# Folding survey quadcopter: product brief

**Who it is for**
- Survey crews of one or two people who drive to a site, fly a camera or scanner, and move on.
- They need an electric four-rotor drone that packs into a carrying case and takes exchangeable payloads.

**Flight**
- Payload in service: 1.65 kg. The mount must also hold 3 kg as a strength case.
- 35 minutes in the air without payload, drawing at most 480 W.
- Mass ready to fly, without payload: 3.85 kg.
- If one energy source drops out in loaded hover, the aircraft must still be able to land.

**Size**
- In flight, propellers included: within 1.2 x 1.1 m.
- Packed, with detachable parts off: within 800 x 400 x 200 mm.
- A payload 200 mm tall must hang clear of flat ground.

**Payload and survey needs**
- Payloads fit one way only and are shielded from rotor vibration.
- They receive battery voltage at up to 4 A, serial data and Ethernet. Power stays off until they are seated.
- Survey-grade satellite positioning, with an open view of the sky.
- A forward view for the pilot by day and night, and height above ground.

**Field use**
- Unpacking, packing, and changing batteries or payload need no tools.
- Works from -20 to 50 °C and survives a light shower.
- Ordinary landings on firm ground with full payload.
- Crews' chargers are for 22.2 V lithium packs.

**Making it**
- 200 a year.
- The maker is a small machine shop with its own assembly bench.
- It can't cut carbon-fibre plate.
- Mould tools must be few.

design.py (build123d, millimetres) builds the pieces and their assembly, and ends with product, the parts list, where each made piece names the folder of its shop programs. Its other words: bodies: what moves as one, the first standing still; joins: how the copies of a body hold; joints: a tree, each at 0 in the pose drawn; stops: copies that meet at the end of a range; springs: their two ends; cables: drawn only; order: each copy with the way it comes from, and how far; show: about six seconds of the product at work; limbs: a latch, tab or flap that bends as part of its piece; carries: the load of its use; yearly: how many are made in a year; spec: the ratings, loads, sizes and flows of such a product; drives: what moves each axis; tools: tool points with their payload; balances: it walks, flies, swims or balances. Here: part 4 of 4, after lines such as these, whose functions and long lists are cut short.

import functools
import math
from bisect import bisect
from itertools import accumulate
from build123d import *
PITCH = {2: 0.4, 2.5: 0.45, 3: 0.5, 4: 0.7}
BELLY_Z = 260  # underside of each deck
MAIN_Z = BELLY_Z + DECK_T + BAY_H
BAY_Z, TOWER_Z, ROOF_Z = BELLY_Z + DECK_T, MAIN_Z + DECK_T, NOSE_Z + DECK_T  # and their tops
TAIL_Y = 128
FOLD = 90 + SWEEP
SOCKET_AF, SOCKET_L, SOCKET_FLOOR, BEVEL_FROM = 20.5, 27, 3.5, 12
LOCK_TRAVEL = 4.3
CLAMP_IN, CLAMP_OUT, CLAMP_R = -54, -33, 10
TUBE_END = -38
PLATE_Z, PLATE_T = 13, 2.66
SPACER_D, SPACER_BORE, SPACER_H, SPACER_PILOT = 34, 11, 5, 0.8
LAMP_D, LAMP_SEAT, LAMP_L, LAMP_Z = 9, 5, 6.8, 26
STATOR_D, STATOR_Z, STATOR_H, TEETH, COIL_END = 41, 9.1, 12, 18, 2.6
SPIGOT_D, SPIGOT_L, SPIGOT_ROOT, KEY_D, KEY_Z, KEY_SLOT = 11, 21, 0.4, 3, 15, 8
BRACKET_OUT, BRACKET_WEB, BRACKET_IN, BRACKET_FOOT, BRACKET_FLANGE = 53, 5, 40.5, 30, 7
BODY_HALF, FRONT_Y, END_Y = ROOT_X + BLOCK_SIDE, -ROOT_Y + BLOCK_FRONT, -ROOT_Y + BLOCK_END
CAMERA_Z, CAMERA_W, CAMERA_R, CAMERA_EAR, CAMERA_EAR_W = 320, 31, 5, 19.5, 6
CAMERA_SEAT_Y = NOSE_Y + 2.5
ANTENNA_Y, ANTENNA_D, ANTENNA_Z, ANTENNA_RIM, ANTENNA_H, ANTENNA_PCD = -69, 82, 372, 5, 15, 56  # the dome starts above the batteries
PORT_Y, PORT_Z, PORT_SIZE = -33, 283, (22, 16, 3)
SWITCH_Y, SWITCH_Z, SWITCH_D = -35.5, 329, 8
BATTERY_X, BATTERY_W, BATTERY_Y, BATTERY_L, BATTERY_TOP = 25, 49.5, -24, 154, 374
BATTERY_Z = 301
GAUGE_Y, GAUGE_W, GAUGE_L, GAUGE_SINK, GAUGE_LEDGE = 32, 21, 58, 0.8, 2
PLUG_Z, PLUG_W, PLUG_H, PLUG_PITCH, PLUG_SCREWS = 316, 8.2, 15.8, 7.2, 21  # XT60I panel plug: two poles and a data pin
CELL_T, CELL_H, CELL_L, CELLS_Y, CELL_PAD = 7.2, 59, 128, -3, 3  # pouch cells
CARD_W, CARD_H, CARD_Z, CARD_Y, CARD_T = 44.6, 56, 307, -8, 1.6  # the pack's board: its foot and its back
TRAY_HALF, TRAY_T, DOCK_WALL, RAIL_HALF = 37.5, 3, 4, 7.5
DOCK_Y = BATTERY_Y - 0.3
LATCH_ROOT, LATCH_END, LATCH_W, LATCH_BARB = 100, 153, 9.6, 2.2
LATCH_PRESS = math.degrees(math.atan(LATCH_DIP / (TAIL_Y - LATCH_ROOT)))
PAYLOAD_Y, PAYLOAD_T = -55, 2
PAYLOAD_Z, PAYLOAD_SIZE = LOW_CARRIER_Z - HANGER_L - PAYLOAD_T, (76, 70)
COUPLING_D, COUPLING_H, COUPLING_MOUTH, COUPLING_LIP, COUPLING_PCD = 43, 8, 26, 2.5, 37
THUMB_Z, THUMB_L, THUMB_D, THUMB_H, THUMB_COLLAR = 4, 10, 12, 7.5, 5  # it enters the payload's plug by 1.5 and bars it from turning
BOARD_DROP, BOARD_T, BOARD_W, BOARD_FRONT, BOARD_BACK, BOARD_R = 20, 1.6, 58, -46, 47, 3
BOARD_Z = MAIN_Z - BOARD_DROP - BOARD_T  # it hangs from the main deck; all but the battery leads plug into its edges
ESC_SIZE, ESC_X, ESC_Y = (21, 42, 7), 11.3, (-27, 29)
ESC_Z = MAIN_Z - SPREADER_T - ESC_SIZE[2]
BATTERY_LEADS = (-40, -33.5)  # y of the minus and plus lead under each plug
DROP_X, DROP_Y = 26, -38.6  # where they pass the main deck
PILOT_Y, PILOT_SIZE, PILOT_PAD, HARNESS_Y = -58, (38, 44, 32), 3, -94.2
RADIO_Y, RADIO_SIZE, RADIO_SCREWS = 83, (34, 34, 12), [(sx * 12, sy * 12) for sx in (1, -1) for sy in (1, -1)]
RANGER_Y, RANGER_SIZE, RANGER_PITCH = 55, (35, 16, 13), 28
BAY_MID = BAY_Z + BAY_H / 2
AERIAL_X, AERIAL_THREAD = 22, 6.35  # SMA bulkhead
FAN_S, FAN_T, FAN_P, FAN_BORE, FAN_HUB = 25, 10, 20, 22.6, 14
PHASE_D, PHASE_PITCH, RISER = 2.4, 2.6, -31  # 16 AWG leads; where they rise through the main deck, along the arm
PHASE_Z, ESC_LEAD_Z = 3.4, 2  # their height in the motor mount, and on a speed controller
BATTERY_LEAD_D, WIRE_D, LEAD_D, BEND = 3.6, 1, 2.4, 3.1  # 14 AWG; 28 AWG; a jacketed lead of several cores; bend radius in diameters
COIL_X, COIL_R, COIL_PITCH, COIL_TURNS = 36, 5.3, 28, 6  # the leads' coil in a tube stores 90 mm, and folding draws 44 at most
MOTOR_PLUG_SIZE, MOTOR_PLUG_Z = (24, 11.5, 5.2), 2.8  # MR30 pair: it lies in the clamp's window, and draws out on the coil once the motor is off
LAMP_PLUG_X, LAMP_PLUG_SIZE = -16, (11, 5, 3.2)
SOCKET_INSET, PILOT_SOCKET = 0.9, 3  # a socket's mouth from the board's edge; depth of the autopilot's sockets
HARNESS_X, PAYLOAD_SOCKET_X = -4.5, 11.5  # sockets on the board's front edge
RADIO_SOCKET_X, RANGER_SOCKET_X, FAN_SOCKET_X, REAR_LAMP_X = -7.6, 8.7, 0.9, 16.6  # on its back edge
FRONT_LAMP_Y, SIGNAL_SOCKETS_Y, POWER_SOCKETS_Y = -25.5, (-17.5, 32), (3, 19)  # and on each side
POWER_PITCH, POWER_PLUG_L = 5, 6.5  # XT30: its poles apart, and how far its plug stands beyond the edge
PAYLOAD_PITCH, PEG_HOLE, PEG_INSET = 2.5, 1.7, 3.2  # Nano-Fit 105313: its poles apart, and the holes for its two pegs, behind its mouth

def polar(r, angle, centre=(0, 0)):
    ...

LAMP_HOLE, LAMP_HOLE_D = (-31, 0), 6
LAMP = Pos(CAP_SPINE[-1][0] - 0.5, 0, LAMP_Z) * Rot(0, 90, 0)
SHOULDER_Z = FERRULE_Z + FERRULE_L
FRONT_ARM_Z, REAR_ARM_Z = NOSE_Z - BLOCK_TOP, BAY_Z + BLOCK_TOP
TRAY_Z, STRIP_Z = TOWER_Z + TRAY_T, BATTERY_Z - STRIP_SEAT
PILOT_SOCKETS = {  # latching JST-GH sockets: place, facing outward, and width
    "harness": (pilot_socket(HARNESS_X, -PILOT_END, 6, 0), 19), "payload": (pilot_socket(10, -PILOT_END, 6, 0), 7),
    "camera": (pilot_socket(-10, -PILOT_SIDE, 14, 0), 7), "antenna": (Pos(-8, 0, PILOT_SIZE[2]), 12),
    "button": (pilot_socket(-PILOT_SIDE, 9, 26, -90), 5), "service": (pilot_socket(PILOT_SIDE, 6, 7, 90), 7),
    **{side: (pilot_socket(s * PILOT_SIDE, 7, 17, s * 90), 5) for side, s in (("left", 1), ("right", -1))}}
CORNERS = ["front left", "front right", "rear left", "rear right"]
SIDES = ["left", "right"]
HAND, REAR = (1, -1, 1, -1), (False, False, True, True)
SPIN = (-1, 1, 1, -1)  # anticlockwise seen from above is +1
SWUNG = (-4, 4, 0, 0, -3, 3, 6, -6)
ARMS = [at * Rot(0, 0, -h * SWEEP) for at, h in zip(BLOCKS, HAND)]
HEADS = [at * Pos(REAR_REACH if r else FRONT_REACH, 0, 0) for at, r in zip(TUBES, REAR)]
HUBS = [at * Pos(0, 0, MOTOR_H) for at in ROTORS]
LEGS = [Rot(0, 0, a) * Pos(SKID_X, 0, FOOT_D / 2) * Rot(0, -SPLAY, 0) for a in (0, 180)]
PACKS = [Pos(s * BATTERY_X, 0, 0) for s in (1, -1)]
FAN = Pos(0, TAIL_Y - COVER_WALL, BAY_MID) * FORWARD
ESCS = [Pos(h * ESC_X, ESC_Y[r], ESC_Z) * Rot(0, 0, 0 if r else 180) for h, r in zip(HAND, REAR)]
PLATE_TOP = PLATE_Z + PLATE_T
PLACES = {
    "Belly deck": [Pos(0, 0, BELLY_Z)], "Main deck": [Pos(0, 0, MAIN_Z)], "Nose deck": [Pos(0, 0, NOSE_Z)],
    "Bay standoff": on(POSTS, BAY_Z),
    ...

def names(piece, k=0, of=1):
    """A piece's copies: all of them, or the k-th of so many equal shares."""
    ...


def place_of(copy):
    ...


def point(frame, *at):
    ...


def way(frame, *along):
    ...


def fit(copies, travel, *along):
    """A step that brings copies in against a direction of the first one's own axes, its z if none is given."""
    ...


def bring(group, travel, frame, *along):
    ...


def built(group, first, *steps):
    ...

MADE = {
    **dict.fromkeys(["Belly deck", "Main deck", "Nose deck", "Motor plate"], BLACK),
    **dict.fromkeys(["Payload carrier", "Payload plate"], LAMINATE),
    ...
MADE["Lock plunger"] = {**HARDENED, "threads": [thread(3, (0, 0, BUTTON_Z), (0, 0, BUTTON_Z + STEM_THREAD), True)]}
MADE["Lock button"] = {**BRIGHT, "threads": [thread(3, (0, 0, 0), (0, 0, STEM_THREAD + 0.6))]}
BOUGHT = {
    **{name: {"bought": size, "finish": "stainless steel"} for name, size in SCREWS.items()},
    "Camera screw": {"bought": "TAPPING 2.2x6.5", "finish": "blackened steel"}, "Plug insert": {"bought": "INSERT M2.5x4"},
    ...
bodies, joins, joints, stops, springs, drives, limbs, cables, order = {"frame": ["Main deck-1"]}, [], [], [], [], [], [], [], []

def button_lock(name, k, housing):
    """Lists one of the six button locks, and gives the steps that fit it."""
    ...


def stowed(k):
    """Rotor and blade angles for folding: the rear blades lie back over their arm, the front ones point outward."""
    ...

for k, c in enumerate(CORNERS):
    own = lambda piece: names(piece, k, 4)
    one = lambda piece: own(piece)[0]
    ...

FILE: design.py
# ---- Legs and batteries
for k, side in enumerate(SIDES):
    own = lambda piece: names(piece, k, 2)
    one = lambda piece: own(piece)[0]
    bracket = f"{side.capitalize()} leg bracket-1"
    bodies[f"{side} leg"] = [n for p in ("Ferrule", "Ferrule screw", "Ferrule nut", "Strut", "Tee clamp", "Tee screw", "Skid", "Foot") for n in own(p)]
    bodies[f"{side} battery"] = [one(p) for p in ("Left case half", "Right case half", "Cell block", "Cell pad", "Battery board", "Charge gauge")]
    joins += [[one("Strut"), one("Ferrule"), "glue"], [one("Key pin"), bracket, "press"],
              [one("Strut"), one("Tee clamp"), "clamp"], [one("Skid"), one("Tee clamp"), "clamp"], *[[n, one("Skid"), "glue"] for n in own("Foot")],
              [one("Left case half"), one("Right case half"), "weld"],  # by ultrasound: a worn pack is exchanged whole
              [one("Cell block"), one("Right case half"), "glue"],
              [one("Cell pad"), one("Cell block"), "glue"], [one("Charge gauge"), one("Right case half"), "glue"]]
    joints += [{"name": f"{side} leg", "type": "slide", "on": "frame", "moves": f"{side} leg", "at": point(LEGS[k], 0, 0, SHOULDER_Z), "axis": way(LEGS[k], 0, 0, -1),
                "range": [0, SPIGOT_L + 3], "comes_out": True, "lifted": True, "after": {f"{side} leg lock": LOCK_TRAVEL},
                "holds_by": [f"Lock plunger-{k + 5}", one("Ferrule")]},
               {"name": f"{side} battery", "type": "slide", "on": "frame", "moves": f"{side} battery", "at": point(PACKS[k], 0, 50, BATTERY_Z), "axis": [0, 1, 0],
                "range": [0, LATCH_END - BATTERY_Y], "comes_out": True, "after": {f"{side} battery latch": LATCH_PRESS}}]
    stops += [{"joint": f"{side} leg", "at": 0, "between": [one("Ferrule"), bracket]},
              {"joint": f"{side} battery", "at": 0, "between": [one("Left case half"), "Battery tray-1"]},
              {"joint": f"{side} battery latch", "at": LATCH_PRESS, "between": [f"{side} battery latch", "Tail cover-1"]}]
    limbs.append({"name": f"{side} battery latch", "of": "Battery tray-1", "at": point(PACKS[k], 0, LATCH_ROOT, TOWER_Z + TRAY_T / 2), "axis": [-1, 0, 0],
                  "range": [0, LATCH_PRESS],
                  "box": [point(PACKS[k], -LATCH_W / 2 - 0.2, LATCH_ROOT, TOWER_Z - 0.5), point(PACKS[k], LATCH_W / 2 + 0.2, LATCH_END + 1, TRAY_Z + LATCH_BARB + 0.05)]})
    order += [
        built(f"{side} leg bracket", bracket, fit(own("Key pin"), 35, 0, 0, -1), *button_lock(f"{side} leg lock", k + 4, bracket)),
        built(f"{side} leg", one("Tee clamp"), fit(own("Skid"), 200), fit(own("Strut"), 25), fit(own("Tee screw"), 18), *[fit([n], 20) for n in own("Foot")],
              fit(own("Ferrule"), 25), fit(own("Ferrule screw"), 20), fit(own("Ferrule nut"), 6)),
        built(f"{side} cells", one("Cell block"), fit(own("Cell pad"), 10, 0, -1, 0)),
        built(f"{side} battery", one("Right case half"), bring(f"{side} cells", 55, Pos(), 1, 0, 0), fit(own("Battery board"), 55, 1, 0, 0),
              fit(own("Left case half"), 35, 1, 0, 0), fit(own("Charge gauge"), 10)),
    ]

# ---- Body
bodies["payload lock"] = ["Thumb screw-1"]
joints.append({"name": "payload lock", "type": "screw", "on": "frame", "moves": "payload lock", "at": point(place_of("Thumb screw-1"), 0, 0, 0), "axis": [0, 1, 0],
               "pitch": PITCH[3], "range": [0, 360 * THUMB_L / PITCH[3]], "comes_out": True})
stops.append({"joint": "payload lock", "at": 0, "between": ["Thumb screw-1", "Payload coupling-1"]})
bodies["fan"] = ["Fan rotor-1"]
joints.append({"name": "fan", "type": "hinge", "on": "frame", "moves": "fan", "at": point(FAN, 0, 0, 0), "axis": way(FAN, 0, 0, 1)})
drives.append({"joint": "fan", "by": ["Fan frame-1", "Fan rotor-1"], "rated": 0.0003, "peak": 0.0006, "speed": 10000 * 6})
joins += [*[[pad, other, "glue"] for pad, carrier in zip(names("Damping pad"), names("Payload carrier")) for other in ("Belly deck-1", carrier)],
          *[[n, "Battery tray-1", "glue"] for n in names("Tray strip") + names("Guide pin")], ["Service port-1", "Tub-1", "glue"],
          ["Autopilot pad-1", "Main deck-1", "glue"], ["Autopilot-1", "Autopilot pad-1", "glue"],
          *[[n, "Heat spreader-1", "glue"] for n in names("Speed controller")],  # by thermal tape
          *[[n, "Antenna seat-1", "press"] for n in names("Seat insert")],
          *[[n, "Battery tray-1", "press"] for n in names("Tray insert") + names("Plug insert")]]  # knurled, and melted in
UP, DOWN, NOSEWARD, TAILWARD = (Pos(), 0, 0, 1), (Pos(), 0, 0, -1), (Pos(), 0, -1, 0), (Pos(), 0, 1, 0)
order += [
    built("dock", "Battery tray-1", fit("Tray insert", 8), fit("Plug insert", 8), fit("Battery plug", 25, 0, 0, -1), fit("Plug screw", 10),
          fit("Guide pin", 15), fit("Tray strip", 8), fit("Arming switch", 20), fit("Switch nut", 13)),
    built("drivers", "Heat spreader-1", fit("Speed controller", 10, 0, 0, -1)),
    built("belly", "Belly deck-1", fit(["Damping pad-1"], 10), fit(["Damping pad-2"], 10, 0, 0, -1), fit(["Payload carrier-1"], 10), fit("Carrier spacer", 15, 0, 0, -1),
          fit(["Payload carrier-2"], 10, 0, 0, -1), fit("Hanger", 15, 0, 0, -1), fit("Carrier screw", 20),
          fit("Height sensor", 20, 0, 0, -1), fit("Sensor screw", 10), fit("Radio", 15), fit("Radio screw", 10),
          bring("left leg bracket", 40, Pos(), 1, 0, 0), bring("right leg bracket", 40, Pos(), -1, 0, 0), fit("Bracket foot screw", 12)),
    built("payload port", "Payload plate-1", fit("Payload coupling", 10, 0, 0, -1), fit("Contact block", 15, 0, 0, -1), fit("Coupling screw", 10),
          fit("Ball plunger", 12), fit("Thumb screw", 12)),
    built("nose", "Nose cover-1", fit("Camera", 20), fit("Camera screw", 12)),
    built("tail", "Tail cover-1", fit(["Fan frame-1", "Fan rotor-1"], 35), fit("Fan screw", 20), fit("Fan nut", 8), fit("Aerial", 12), fit("Aerial nut", 10)),
    built("antenna", "Antenna seat-1", fit("Seat insert", 8), fit(["Antenna base-1", "Antenna dome-1"], 10), fit("Antenna screw", 45),
          fit("Nose deck", 10, 0, 0, -1), fit("Seat screw", 10)),
    {"put": ["Main deck-1"]}, fit("Grommet", 8), fit("Battery grommet", 8),
    bring("dock", 20, *UP), fit("Tray screw", 10), bring("drivers", 15, *DOWN), fit("Spreader screw", 15),
    fit("Board standoff", 25, 0, 0, -1), fit("Board top screw", 15), fit("Power board", 15, 0, 0, -1), fit("Board screw", 10),
    bring("front left arm and block", 60, *UP), bring("front right arm and block", 60, *UP),
    fit("Left spar", 35, 0, 0, -1), fit("Right spar", 35, 0, 0, -1), fit("Front block screw", 40),
    bring("rear left arm and block", 40, *DOWN), bring("rear right arm and block", 40, *DOWN), fit("Bay standoff", 35, 0, 0, -1), fit("Main deck screw", 12),
    fit("Side vent", 35, 0, 0, -1), fit("Autopilot pad", 60), fit("Autopilot", 60),
    bring("belly", 50, *DOWN), fit("Belly screw", 12), fit("Bracket top screw", 12),
    fit("Tub", 60, 0, 0, -1), fit("Tub front screw", 25), fit("Tub side screw", 25), fit("Service port", 12),
    bring("payload port", 15, *DOWN), fit("Hanger screw", 12),
    bring("tail", 40, *TAILWARD), fit("Tail screw", 12),
    bring("antenna", 20, *UP), fit("Nose deck screw", 12), bring("nose", 25, *NOSEWARD), fit("Nose screw", 12),  # the autopilot's plugs are reached through the open nose
    *[{**bring(f"{side} leg", 25, LEGS[k], 0, 0, -1), "aside": {n: [0, -LOCK_TRAVEL, 0] for n in bodies[f"{side} leg lock"]}} for k, side in enumerate(SIDES)],
]
for k, c in enumerate(CORNERS):
    own = lambda piece: names(piece, k, 4)
    order += [fit(own("Hub yoke"), 8), fit(own("Hub screw"), 15), fit(own("Blade washer")[::2], 8),
              *[bring(f"{c} blade {i}", 10, HUBS[k], 0, 0, 1) for i in (1, 2)],
              fit(own("Blade washer")[1::2], 5), fit(own("Wave washer"), 5), fit(own("Hub bridge"), 5), fit(own("Pivot screw"), 18)]
order += [bring(f"{side} battery", 195, *TAILWARD) for side in SIDES]

# ---- Wiring
# Each pack: cells > two 14 AWG leads, and a ribbon of seven cell taps and the thermistor's pair > its board (50 A trip, 60 A fuse, under the cells' 68 A) > XT60I.
#   The board conducts both ways: braking current returns to the cells, and the pack is charged through the same socket.
#   Its data pin tells the autopilot current, charge, cell voltages and temperature. The autopilot lets a second pack close only within 0.3 V of the first,
#   and arms only with both. If one drops out, it caps the total at 45 A. A pack warms by 4 W in loaded hover, or by 16 W if it flies alone.
# 22.2 V rail, 30 A in loaded hover and 80 A at peak: each XT60I > two 14 AWG leads, soldered > power board, where a suppressor clips spikes.
#   Four speed controllers (40 A): two 16 AWG leads with an XT30 plug, and a signal lead with a JST-GH plug, to the board;
#   three 16 AWG phase leads through its arm and an MR30 plug to each motor, whose current it limits to 25 A.
#   Payload port: electronic fuse, 4.5 A within 8 % > switch > latching Nano-Fit plug (8 A) > two 20 AWG leads > contact block. The port is dead until its presence pin closes at the end of the turn.
#   Its ten pins: two for power, presence, a serial pair and its ground to the autopilot, and four for Ethernet to the radio.
# 5 V rail A, 2 A, regulator on the board: harness > autopilot > antenna, camera, arming button and service port, a plugged lead each.
# 5 V rail B, 2 A, second regulator: the autopilot's standby input, radio (two coaxial leads to its aerials) and height sensor.
# 5 V rail C, 1 A, third regulator, proof against short circuits: only the fan and the four lamps, each with a plug at the board, the lamps also under their caps.
# Video: an Ethernet lead each from the camera and from the payload port to the radio.
# Stop: the arming button, or the pilot's stop by radio, makes the autopilot end the pulses to all four speed controllers.
def lead(d, colour, *runs):
    """A cable along runs of (body, frame, corners). A corner is rounded to the bend that the cable bears, unless three more numbers give its direction."""
    corners = [(body, (frame * Pos(*at[:3])).position, at[3:] and Vector(way(frame, *at[3:]))) for body, frame, points in runs for at in points]
    ways = [(b[1] - a[1]).normalized() for a, b in zip(corners, corners[1:])]
    through = [(*corners[0][:2], ways[0])]
    for (body, at, given), before, after in zip(corners[1:], ways, ways[1:]):
        cut = BEND * d * math.tan(math.radians(before.get_angle(after)) / 2)
        through += [(body, at, given or after)] if given or cut < 0.2 else [(body, at - before * cut, before), (body, at + after * cut, after)]
    through.append((*corners[-1][:2], ways[-1]))
    cables.append({"d": d, "finish": f"{colour} rubber", "through": [[body, [round(v, 2) for v in at], [round(v, 4) for v in to]] for body, at, to in through]})


def inside(*points):
    return "frame", Pos(), points


def coil(start):
    """A lead's way through the coil, toward the fold, in quarter turns from an angle; the coil narrows at both ends."""
    last = 4 * COIL_TURNS
    spot = lambda k: Vector(COIL_X + COIL_PITCH * (last - k) / 4, *polar(COIL_R * math.sin(math.pi / 2 * min(1, (min(k, last - k) + 1.5) / 4.5)), start + 90 * k))
    return [(*spot(k), *(spot(k + 0.01) - spot(k))) for k in range(last + 1)]


def at_pilot(socket, out=-PILOT_SOCKET):
    """A point on the axis of one of the autopilot's sockets."""
    return point(PLACES["Autopilot"][0] * PILOT_SOCKETS[socket][0], 0, 0, out)


# In each tube the four leads, jacketed in polyurethane, are heat-set as one retractile coil. Folding draws 44 mm from it and opening lets it take them back;
# they are set in the block's sleeve with silicone, so nothing pulls on a plug or a controller.
POLARITY = ((1, "red"), (-1, "black"))
PAD_Z, SOCKET_Z = BOARD_Z + BOARD_T, BOARD_Z + BOARD_T + 2.1  # the board's face, and the middle of its sockets
SIDE_MOUTH, BACK_MOUTH, FRONT_MOUTH = BOARD_W / 2 - SOCKET_INSET, BOARD_BACK - SOCKET_INSET, BOARD_FRONT + SOCKET_INSET
PLUG_END, ESC_MID, TWIN_D, BACK = CLAMP_OUT - MOTOR_PLUG_SIZE[0], ESC_Z + ESC_SIZE[2] / 2, 1.6, (-1, 0, 0)
for k, c in enumerate(CORNERS):
    h, arm, rear = HAND[k], f"{c} arm", REAR[k]
    for side, start in ((-PHASE_PITCH, 180), (0, 270), (PHASE_PITCH, 0)):
        lead(PHASE_D, "black", (arm, HEADS[k], [(-15, side, PLATE_Z - SPACER_H - STATOR_Z + COIL_END), (-18.5, side, PHASE_Z), (-26, side, PHASE_Z), (CLAMP_OUT, side, MOTOR_PLUG_Z)]))
        root = [(-16, side, 0, *BACK)] if rear else [(RISER, side, 0), (RISER, side, ESC_Z + ESC_LEAD_Z - FRONT_ARM_Z)]
        lead(PHASE_D, "black", (arm, HEADS[k], [(PLUG_END, side, MOTOR_PLUG_Z), (PLUG_END - 4, side, MOTOR_PLUG_Z, *BACK)]),
             (arm, ARMS[k], [*coil(start), (SOCKET_FLOOR + 2, side, 0, *BACK)]), ("frame", ARMS[k], [(-2, side, 0, *BACK), *root]),
             ("frame", ESCS[k], [(-h * side if rear else h * side, ESC_SIZE[1] / 2 + out, ESC_LEAD_Z) for out in (5, 0)]))
    low, over, half = PLATE_TOP + LAMP_PLUG_SIZE[2] / 2, PHASE_PITCH * 0.9, LAMP_PLUG_SIZE[0] / 2
    lead(TWIN_D, "grey", (arm, HEADS[k], [(LAMP.position.X - LAMP_SEAT, 0, LAMP_Z), (8, 0, LAMP_Z), (2, -6, 22), (-5, 0, low), (LAMP_PLUG_X + half, 0, low)]))
    if rear:
        root, bay = [(-22, 0, over)], [(h * REAR_LAMP_X, BACK_MOUTH + 8, SOCKET_Z), (h * REAR_LAMP_X, BACK_MOUTH, SOCKET_Z)]
    else:
        root, bay = [(RISER - over, 0, over), (RISER - over, 0, SOCKET_Z + 5 - FRONT_ARM_Z)], [(h * x, y, SOCKET_Z) for x, y in ((35, -48), (35, FRONT_LAMP_Y), (SIDE_MOUTH, FRONT_LAMP_Y))]
    cap = [(LAMP_PLUG_X - half, 0, low), (LAMP_HOLE[0], 0, low + 1), (LAMP_HOLE[0], 0, 7.6), (TUBE_END + 1, 0, 7.4), (TUBE_END - 3, 0, 6.2), (PLUG_END - 4, 0, 6.2, *BACK)]
    lead(TWIN_D, "grey", (arm, HEADS[k], cap), (arm, ARMS[k], [*coil(90), (SOCKET_FLOOR + 2, 0, over, *BACK)]), ("frame", ARMS[k], [(-2, 0, over, *BACK), *root]), inside(*bay))
    y, flank = SIGNAL_SOCKETS_Y[rear], ESC_X + ESC_SIZE[0] / 2
    lead(TWIN_D, "white", inside(*[(h * x, y, z) for x, z in ((SIDE_MOUTH, SOCKET_Z), (35, SOCKET_Z), (35, ESC_MID), (flank, ESC_MID))]))
    for pole, colour in POLARITY:  # each pair crosses to the farther socket, which gives it the length to be plugged in
        y, out, z = POWER_SOCKETS_Y[not rear] - pole * h * POWER_PITCH / 2, BOARD_W / 2 + POWER_PLUG_L + BEND * PHASE_D, ESC_MID + pole * PHASE_PITCH / 2
        turn, end = (POWER_SOCKETS_Y[1] + 4, [(flank, POWER_SOCKETS_Y[1] + 4, z)]) if rear else (0, [(ESC_X + 4, 2, z), (ESC_X + 4, ESC_Y[0] + ESC_SIZE[1] / 2, z)])
        lead(PHASE_D, colour, inside(*[(h * x, *at) for x, *at in ((BOARD_W / 2, y, SOCKET_Z), (out, y, SOCKET_Z), (out, turn, z - 7), (30, turn, z), *end)]))
for side, s, pack in zip(SIDES, (1, -1), PACKS):
    for y, colour in zip(BATTERY_LEADS, ("black", "red")):
        bow = [(y, PLUG_Z - PLUG_H / 2), (y - 1.4, TOWER_Z + 4), (y - 1.4, MAIN_Z - 4), (y, PAD_Z + 4), (y, PAD_Z)]
        lead(BATTERY_LEAD_D, colour, inside(*[(s * BATTERY_X, *at) for at in bow]))
    x, y, z = at_pilot(side)
    lead(WIRE_D, "white", inside((s * BATTERY_X, DOCK_Y - DOCK_WALL - 14.5, PLUG_Z), (s * 30, y + 3, PLUG_Z + 4), (s * 30, y - 7, z), (s * 24, y, z), (x, y, z)))
    for pole, colour in POLARITY:
        under, middle = BATTERY_TOP - 4.3, CARD_Y - CARD_T / 2
        lead(BATTERY_LEAD_D, colour, (f"{side} battery", pack, [(pole * 16, y, BATTERY_Z + 50) for y in (CELLS_Y, CARD_Y)]))
        lead(WIRE_D, colour, (f"{side} battery", pack, [(pole, GAUGE_Y - GAUGE_L / 2 + GAUGE_LEDGE + 0.5, under), (pole, middle, under), (pole, middle, CARD_Z + CARD_H)]))
    lead(WIRE_D, "grey", (f"{side} battery", pack, [(0, y, BATTERY_Z + 54) for y in (CELLS_Y, CARD_Y)]))  # the ribbon
    lead(1.8, "brown", inside((s * RADIO_SIZE[0] / 2, RADIO_Y + 4, BAY_Z + 6), (s * (AERIAL_X + 2), RADIO_Y + 4, BAY_Z + 6),
                              (s * AERIAL_X, TAIL_Y - 16, BAY_MID), (s * AERIAL_X, TAIL_Y - 8, BAY_MID)))
_, _, z = at_pilot("harness")
lead(LEAD_D, "black", inside((HARNESS_X, FRONT_MOUTH, SOCKET_Z), (-3, HARNESS_Y, SOCKET_Z), (-3, HARNESS_Y, z), at_pilot("harness")))  # flat, 14 ways
# The leads to the payload port, radio, height sensor, fan, antenna and camera are looped, so that their covers and decks can be drawn off and unplugged
RADIO_BACK, LANE_Z = RADIO_Y + RADIO_SIZE[1] / 2, ESC_Z - 2.2


def to_radio(x):
    """Over the radio and down into its back."""
    return [(x, RANGER_Y + 14, BAY_Z + 21), (x, RADIO_BACK + 10, BAY_Z + 21), (x, RADIO_BACK + 10, BAY_Z + 5), (x, RADIO_BACK, BAY_Z + 5)]


lead(LEAD_D, "black", inside((1.5, PAYLOAD_Y + 1.5, PAYLOAD_Z), (1.5, PAYLOAD_Y + 1.5, PAYLOAD_Z + 9), (15, PAYLOAD_Y - 4, PAYLOAD_Z + 13), (10, PAYLOAD_Y - 18, BOARD_Z + 2),
                             (3, HARNESS_Y, MAIN_Z - 12), (3, HARNESS_Y, z), at_pilot("payload", 4), at_pilot("payload")))
lead(LEAD_D, "blue", inside((-1.5, PAYLOAD_Y + 1.5, PAYLOAD_Z), (-1.5, PAYLOAD_Y + 1.5, PAYLOAD_Z + 9), (-15, PAYLOAD_Y - 4, PAYLOAD_Z + 13), (-12, PAYLOAD_Y - 18, BOARD_Z - 2),
                            (-1.4, PAYLOAD_Y - 14, LANE_Z), (-1.4, RANGER_Y, LANE_Z), *to_radio(-1.4)))
for pole, colour in POLARITY:
    x, z = pole * PAYLOAD_PITCH / 2, SOCKET_Z + 1.4
    lead(1.6, colour, inside((x, PAYLOAD_Y - 1.5, PAYLOAD_Z), (x, PAYLOAD_Y - 1.5, PAYLOAD_Z + 8), (x, PAYLOAD_Y - 17, PAYLOAD_Z + 8), (x, PAYLOAD_Y - 17, z),
                             (PAYLOAD_SOCKET_X + x, PAYLOAD_Y - 3, z), (PAYLOAD_SOCKET_X + x, FRONT_MOUTH, z)))
lead(LEAD_D, "black", inside((RADIO_SOCKET_X, BACK_MOUTH, SOCKET_Z), (RADIO_SOCKET_X, RANGER_Y, SOCKET_Z), *to_radio(RADIO_SOCKET_X)))
for x, colour in ((1.25, "red"), (0, "white"), (-1.25, "black")):
    lead(WIRE_D, colour, inside((RANGER_SOCKET_X + x, BACK_MOUTH, SOCKET_Z), (RANGER_SOCKET_X + x, RANGER_Y + 9, SOCKET_Z), (RANGER_SOCKET_X + x, RANGER_Y + 9, BAY_Z + 4),
                                (x, RANGER_Y, BAY_Z + 4), (x, RANGER_Y, BELLY_Z)))
x, y, z = at_pilot("antenna")
lead(3, "black", inside((-10, ANTENNA_Y - 11, ANTENNA_Z), *[(*at, ANTENNA_Z - 9.5) for at in ((-10, ANTENNA_Y - 11), (12, ANTENNA_Y - 11), (12, y), (x, y))], (x, y, z)))
CAMERA_BACK = CAMERA_SEAT_Y + 8
lead(LEAD_D, "black", inside((-8, CAMERA_BACK, CAMERA_Z + 7), (-8, CAMERA_BACK + 9, CAMERA_Z + 7), (-27, CAMERA_BACK + 9, CAMERA_Z + 7), (-27, CAMERA_BACK + 9, CAMERA_Z - 9.2),
                             at_pilot("camera", 10), at_pilot("camera")))
lead(LEAD_D, "blue", inside((8, CAMERA_BACK, CAMERA_Z + 7), (8, CAMERA_BACK + 9, CAMERA_Z + 7), (27, CAMERA_BACK + 9, CAMERA_Z + 7), (27, CAMERA_BACK + 9, CAMERA_Z - 17),
                            (0, HARNESS_Y - 2.5, CAMERA_Z - 18), (0, HARNESS_Y - 2.5, LANE_Z), (1.4, PAYLOAD_Y, LANE_Z), (1.4, RANGER_Y, LANE_Z), *to_radio(4.5)))
for pole, colour in POLARITY:
    x, z, high = FAN_SOCKET_X + pole * 0.6, SWITCH_Z + pole, BAY_MID + 9 + pole * WIRE_D * 0.6
    lead(WIRE_D, colour, inside((x, BACK_MOUTH, SOCKET_Z), (x, RANGER_Y + 3, SOCKET_Z), (x + 9, RANGER_Y + 14, high), (x + 9, RADIO_BACK, high), (26, RADIO_BACK, high),
                                (26, RADIO_Y - 4, high), (18, RADIO_Y - 4, high), (18, TAIL_Y - 8, high), (FAN_S / 2, TAIL_Y - 8, high)))
    x, y, low = at_pilot("button")
    lead(WIRE_D, colour, inside((14 - BRACKET_OUT, SWITCH_Y, z), (-31, SWITCH_Y, z), (-27, y + pole * 0.6, low), (x, y + pole * 0.6, low)))
x, y, z = at_pilot("service")

lead(2.1, "black", inside((BODY_HALF - 6, PORT_Y, PORT_Z), (DROP_X + 4.3, DROP_Y, PORT_Z), (DROP_X + 4.3, DROP_Y, z), (DROP_X + 4.3, y, z), (x, y, z)))

FLIGHT = {f"{c} rotor": SPIN[k] * (1 if REAR[k] else -1) * 1800 for k, c in enumerate(CORNERS)}
SPREAD = {f"{CORNERS[i // 2]} blade {i % 2 + 1}": -angle for i, angle in enumerate(SWUNG)}
STOWED = {joint: value + FLIGHT.get(joint, 0) for k in range(4) for joint, value in stowed(k).items()}
product = {
    "name": "Folding survey quadcopter",
    "yearly": 200,
    "pieces": {**{name: {"folder": name.lower().replace(" ", "_"), **how} for name, how in MADE.items()}, **BOUGHT},
    "bodies": bodies, "joins": joins, "joints": joints, "stops": stops, "springs": springs, "limbs": limbs, "drives": drives, "cables": cables, "order": order,
    "balances": True,
    "tools": [{"on": "Payload coupling-1", "at": [0, PAYLOAD_Y, PAYLOAD_Z - COUPLING_H], "payload_kg": 1.65}],
    "carries": [{"on": ["Payload coupling-1"], "newtons": 30}],  # the 3 kg strength case
    "show": [{"move": {**FLIGHT, **SPREAD, "fan": 3600}, "seconds": 3, "steady": True},
             {"move": {joint: value for joint, value in STOWED.items() if "rotor" in joint}, "seconds": 0.5},
             {"move": STOWED, "seconds": 0.8},
             {"move": {f"{c} fold": FOLD for c in CORNERS[2:]}, "seconds": 1},
             {"move": {f"{c} fold": FOLD for c in CORNERS[:2]}, "seconds": 1},
             {"move": {f"{c} lock": 0 for c in CORNERS}, "seconds": 0.2}],
    "spec": {"grams": 3850,
             "volts": 22.2, "watts": 480, "run_hours": 0.58,
             "loads": [{"on": f"Hub yoke-{k}", "newtons": 34, "way": [0, 0, 1]} for k in (1, 3)]},  # thrust: 10 N m at a fold
}
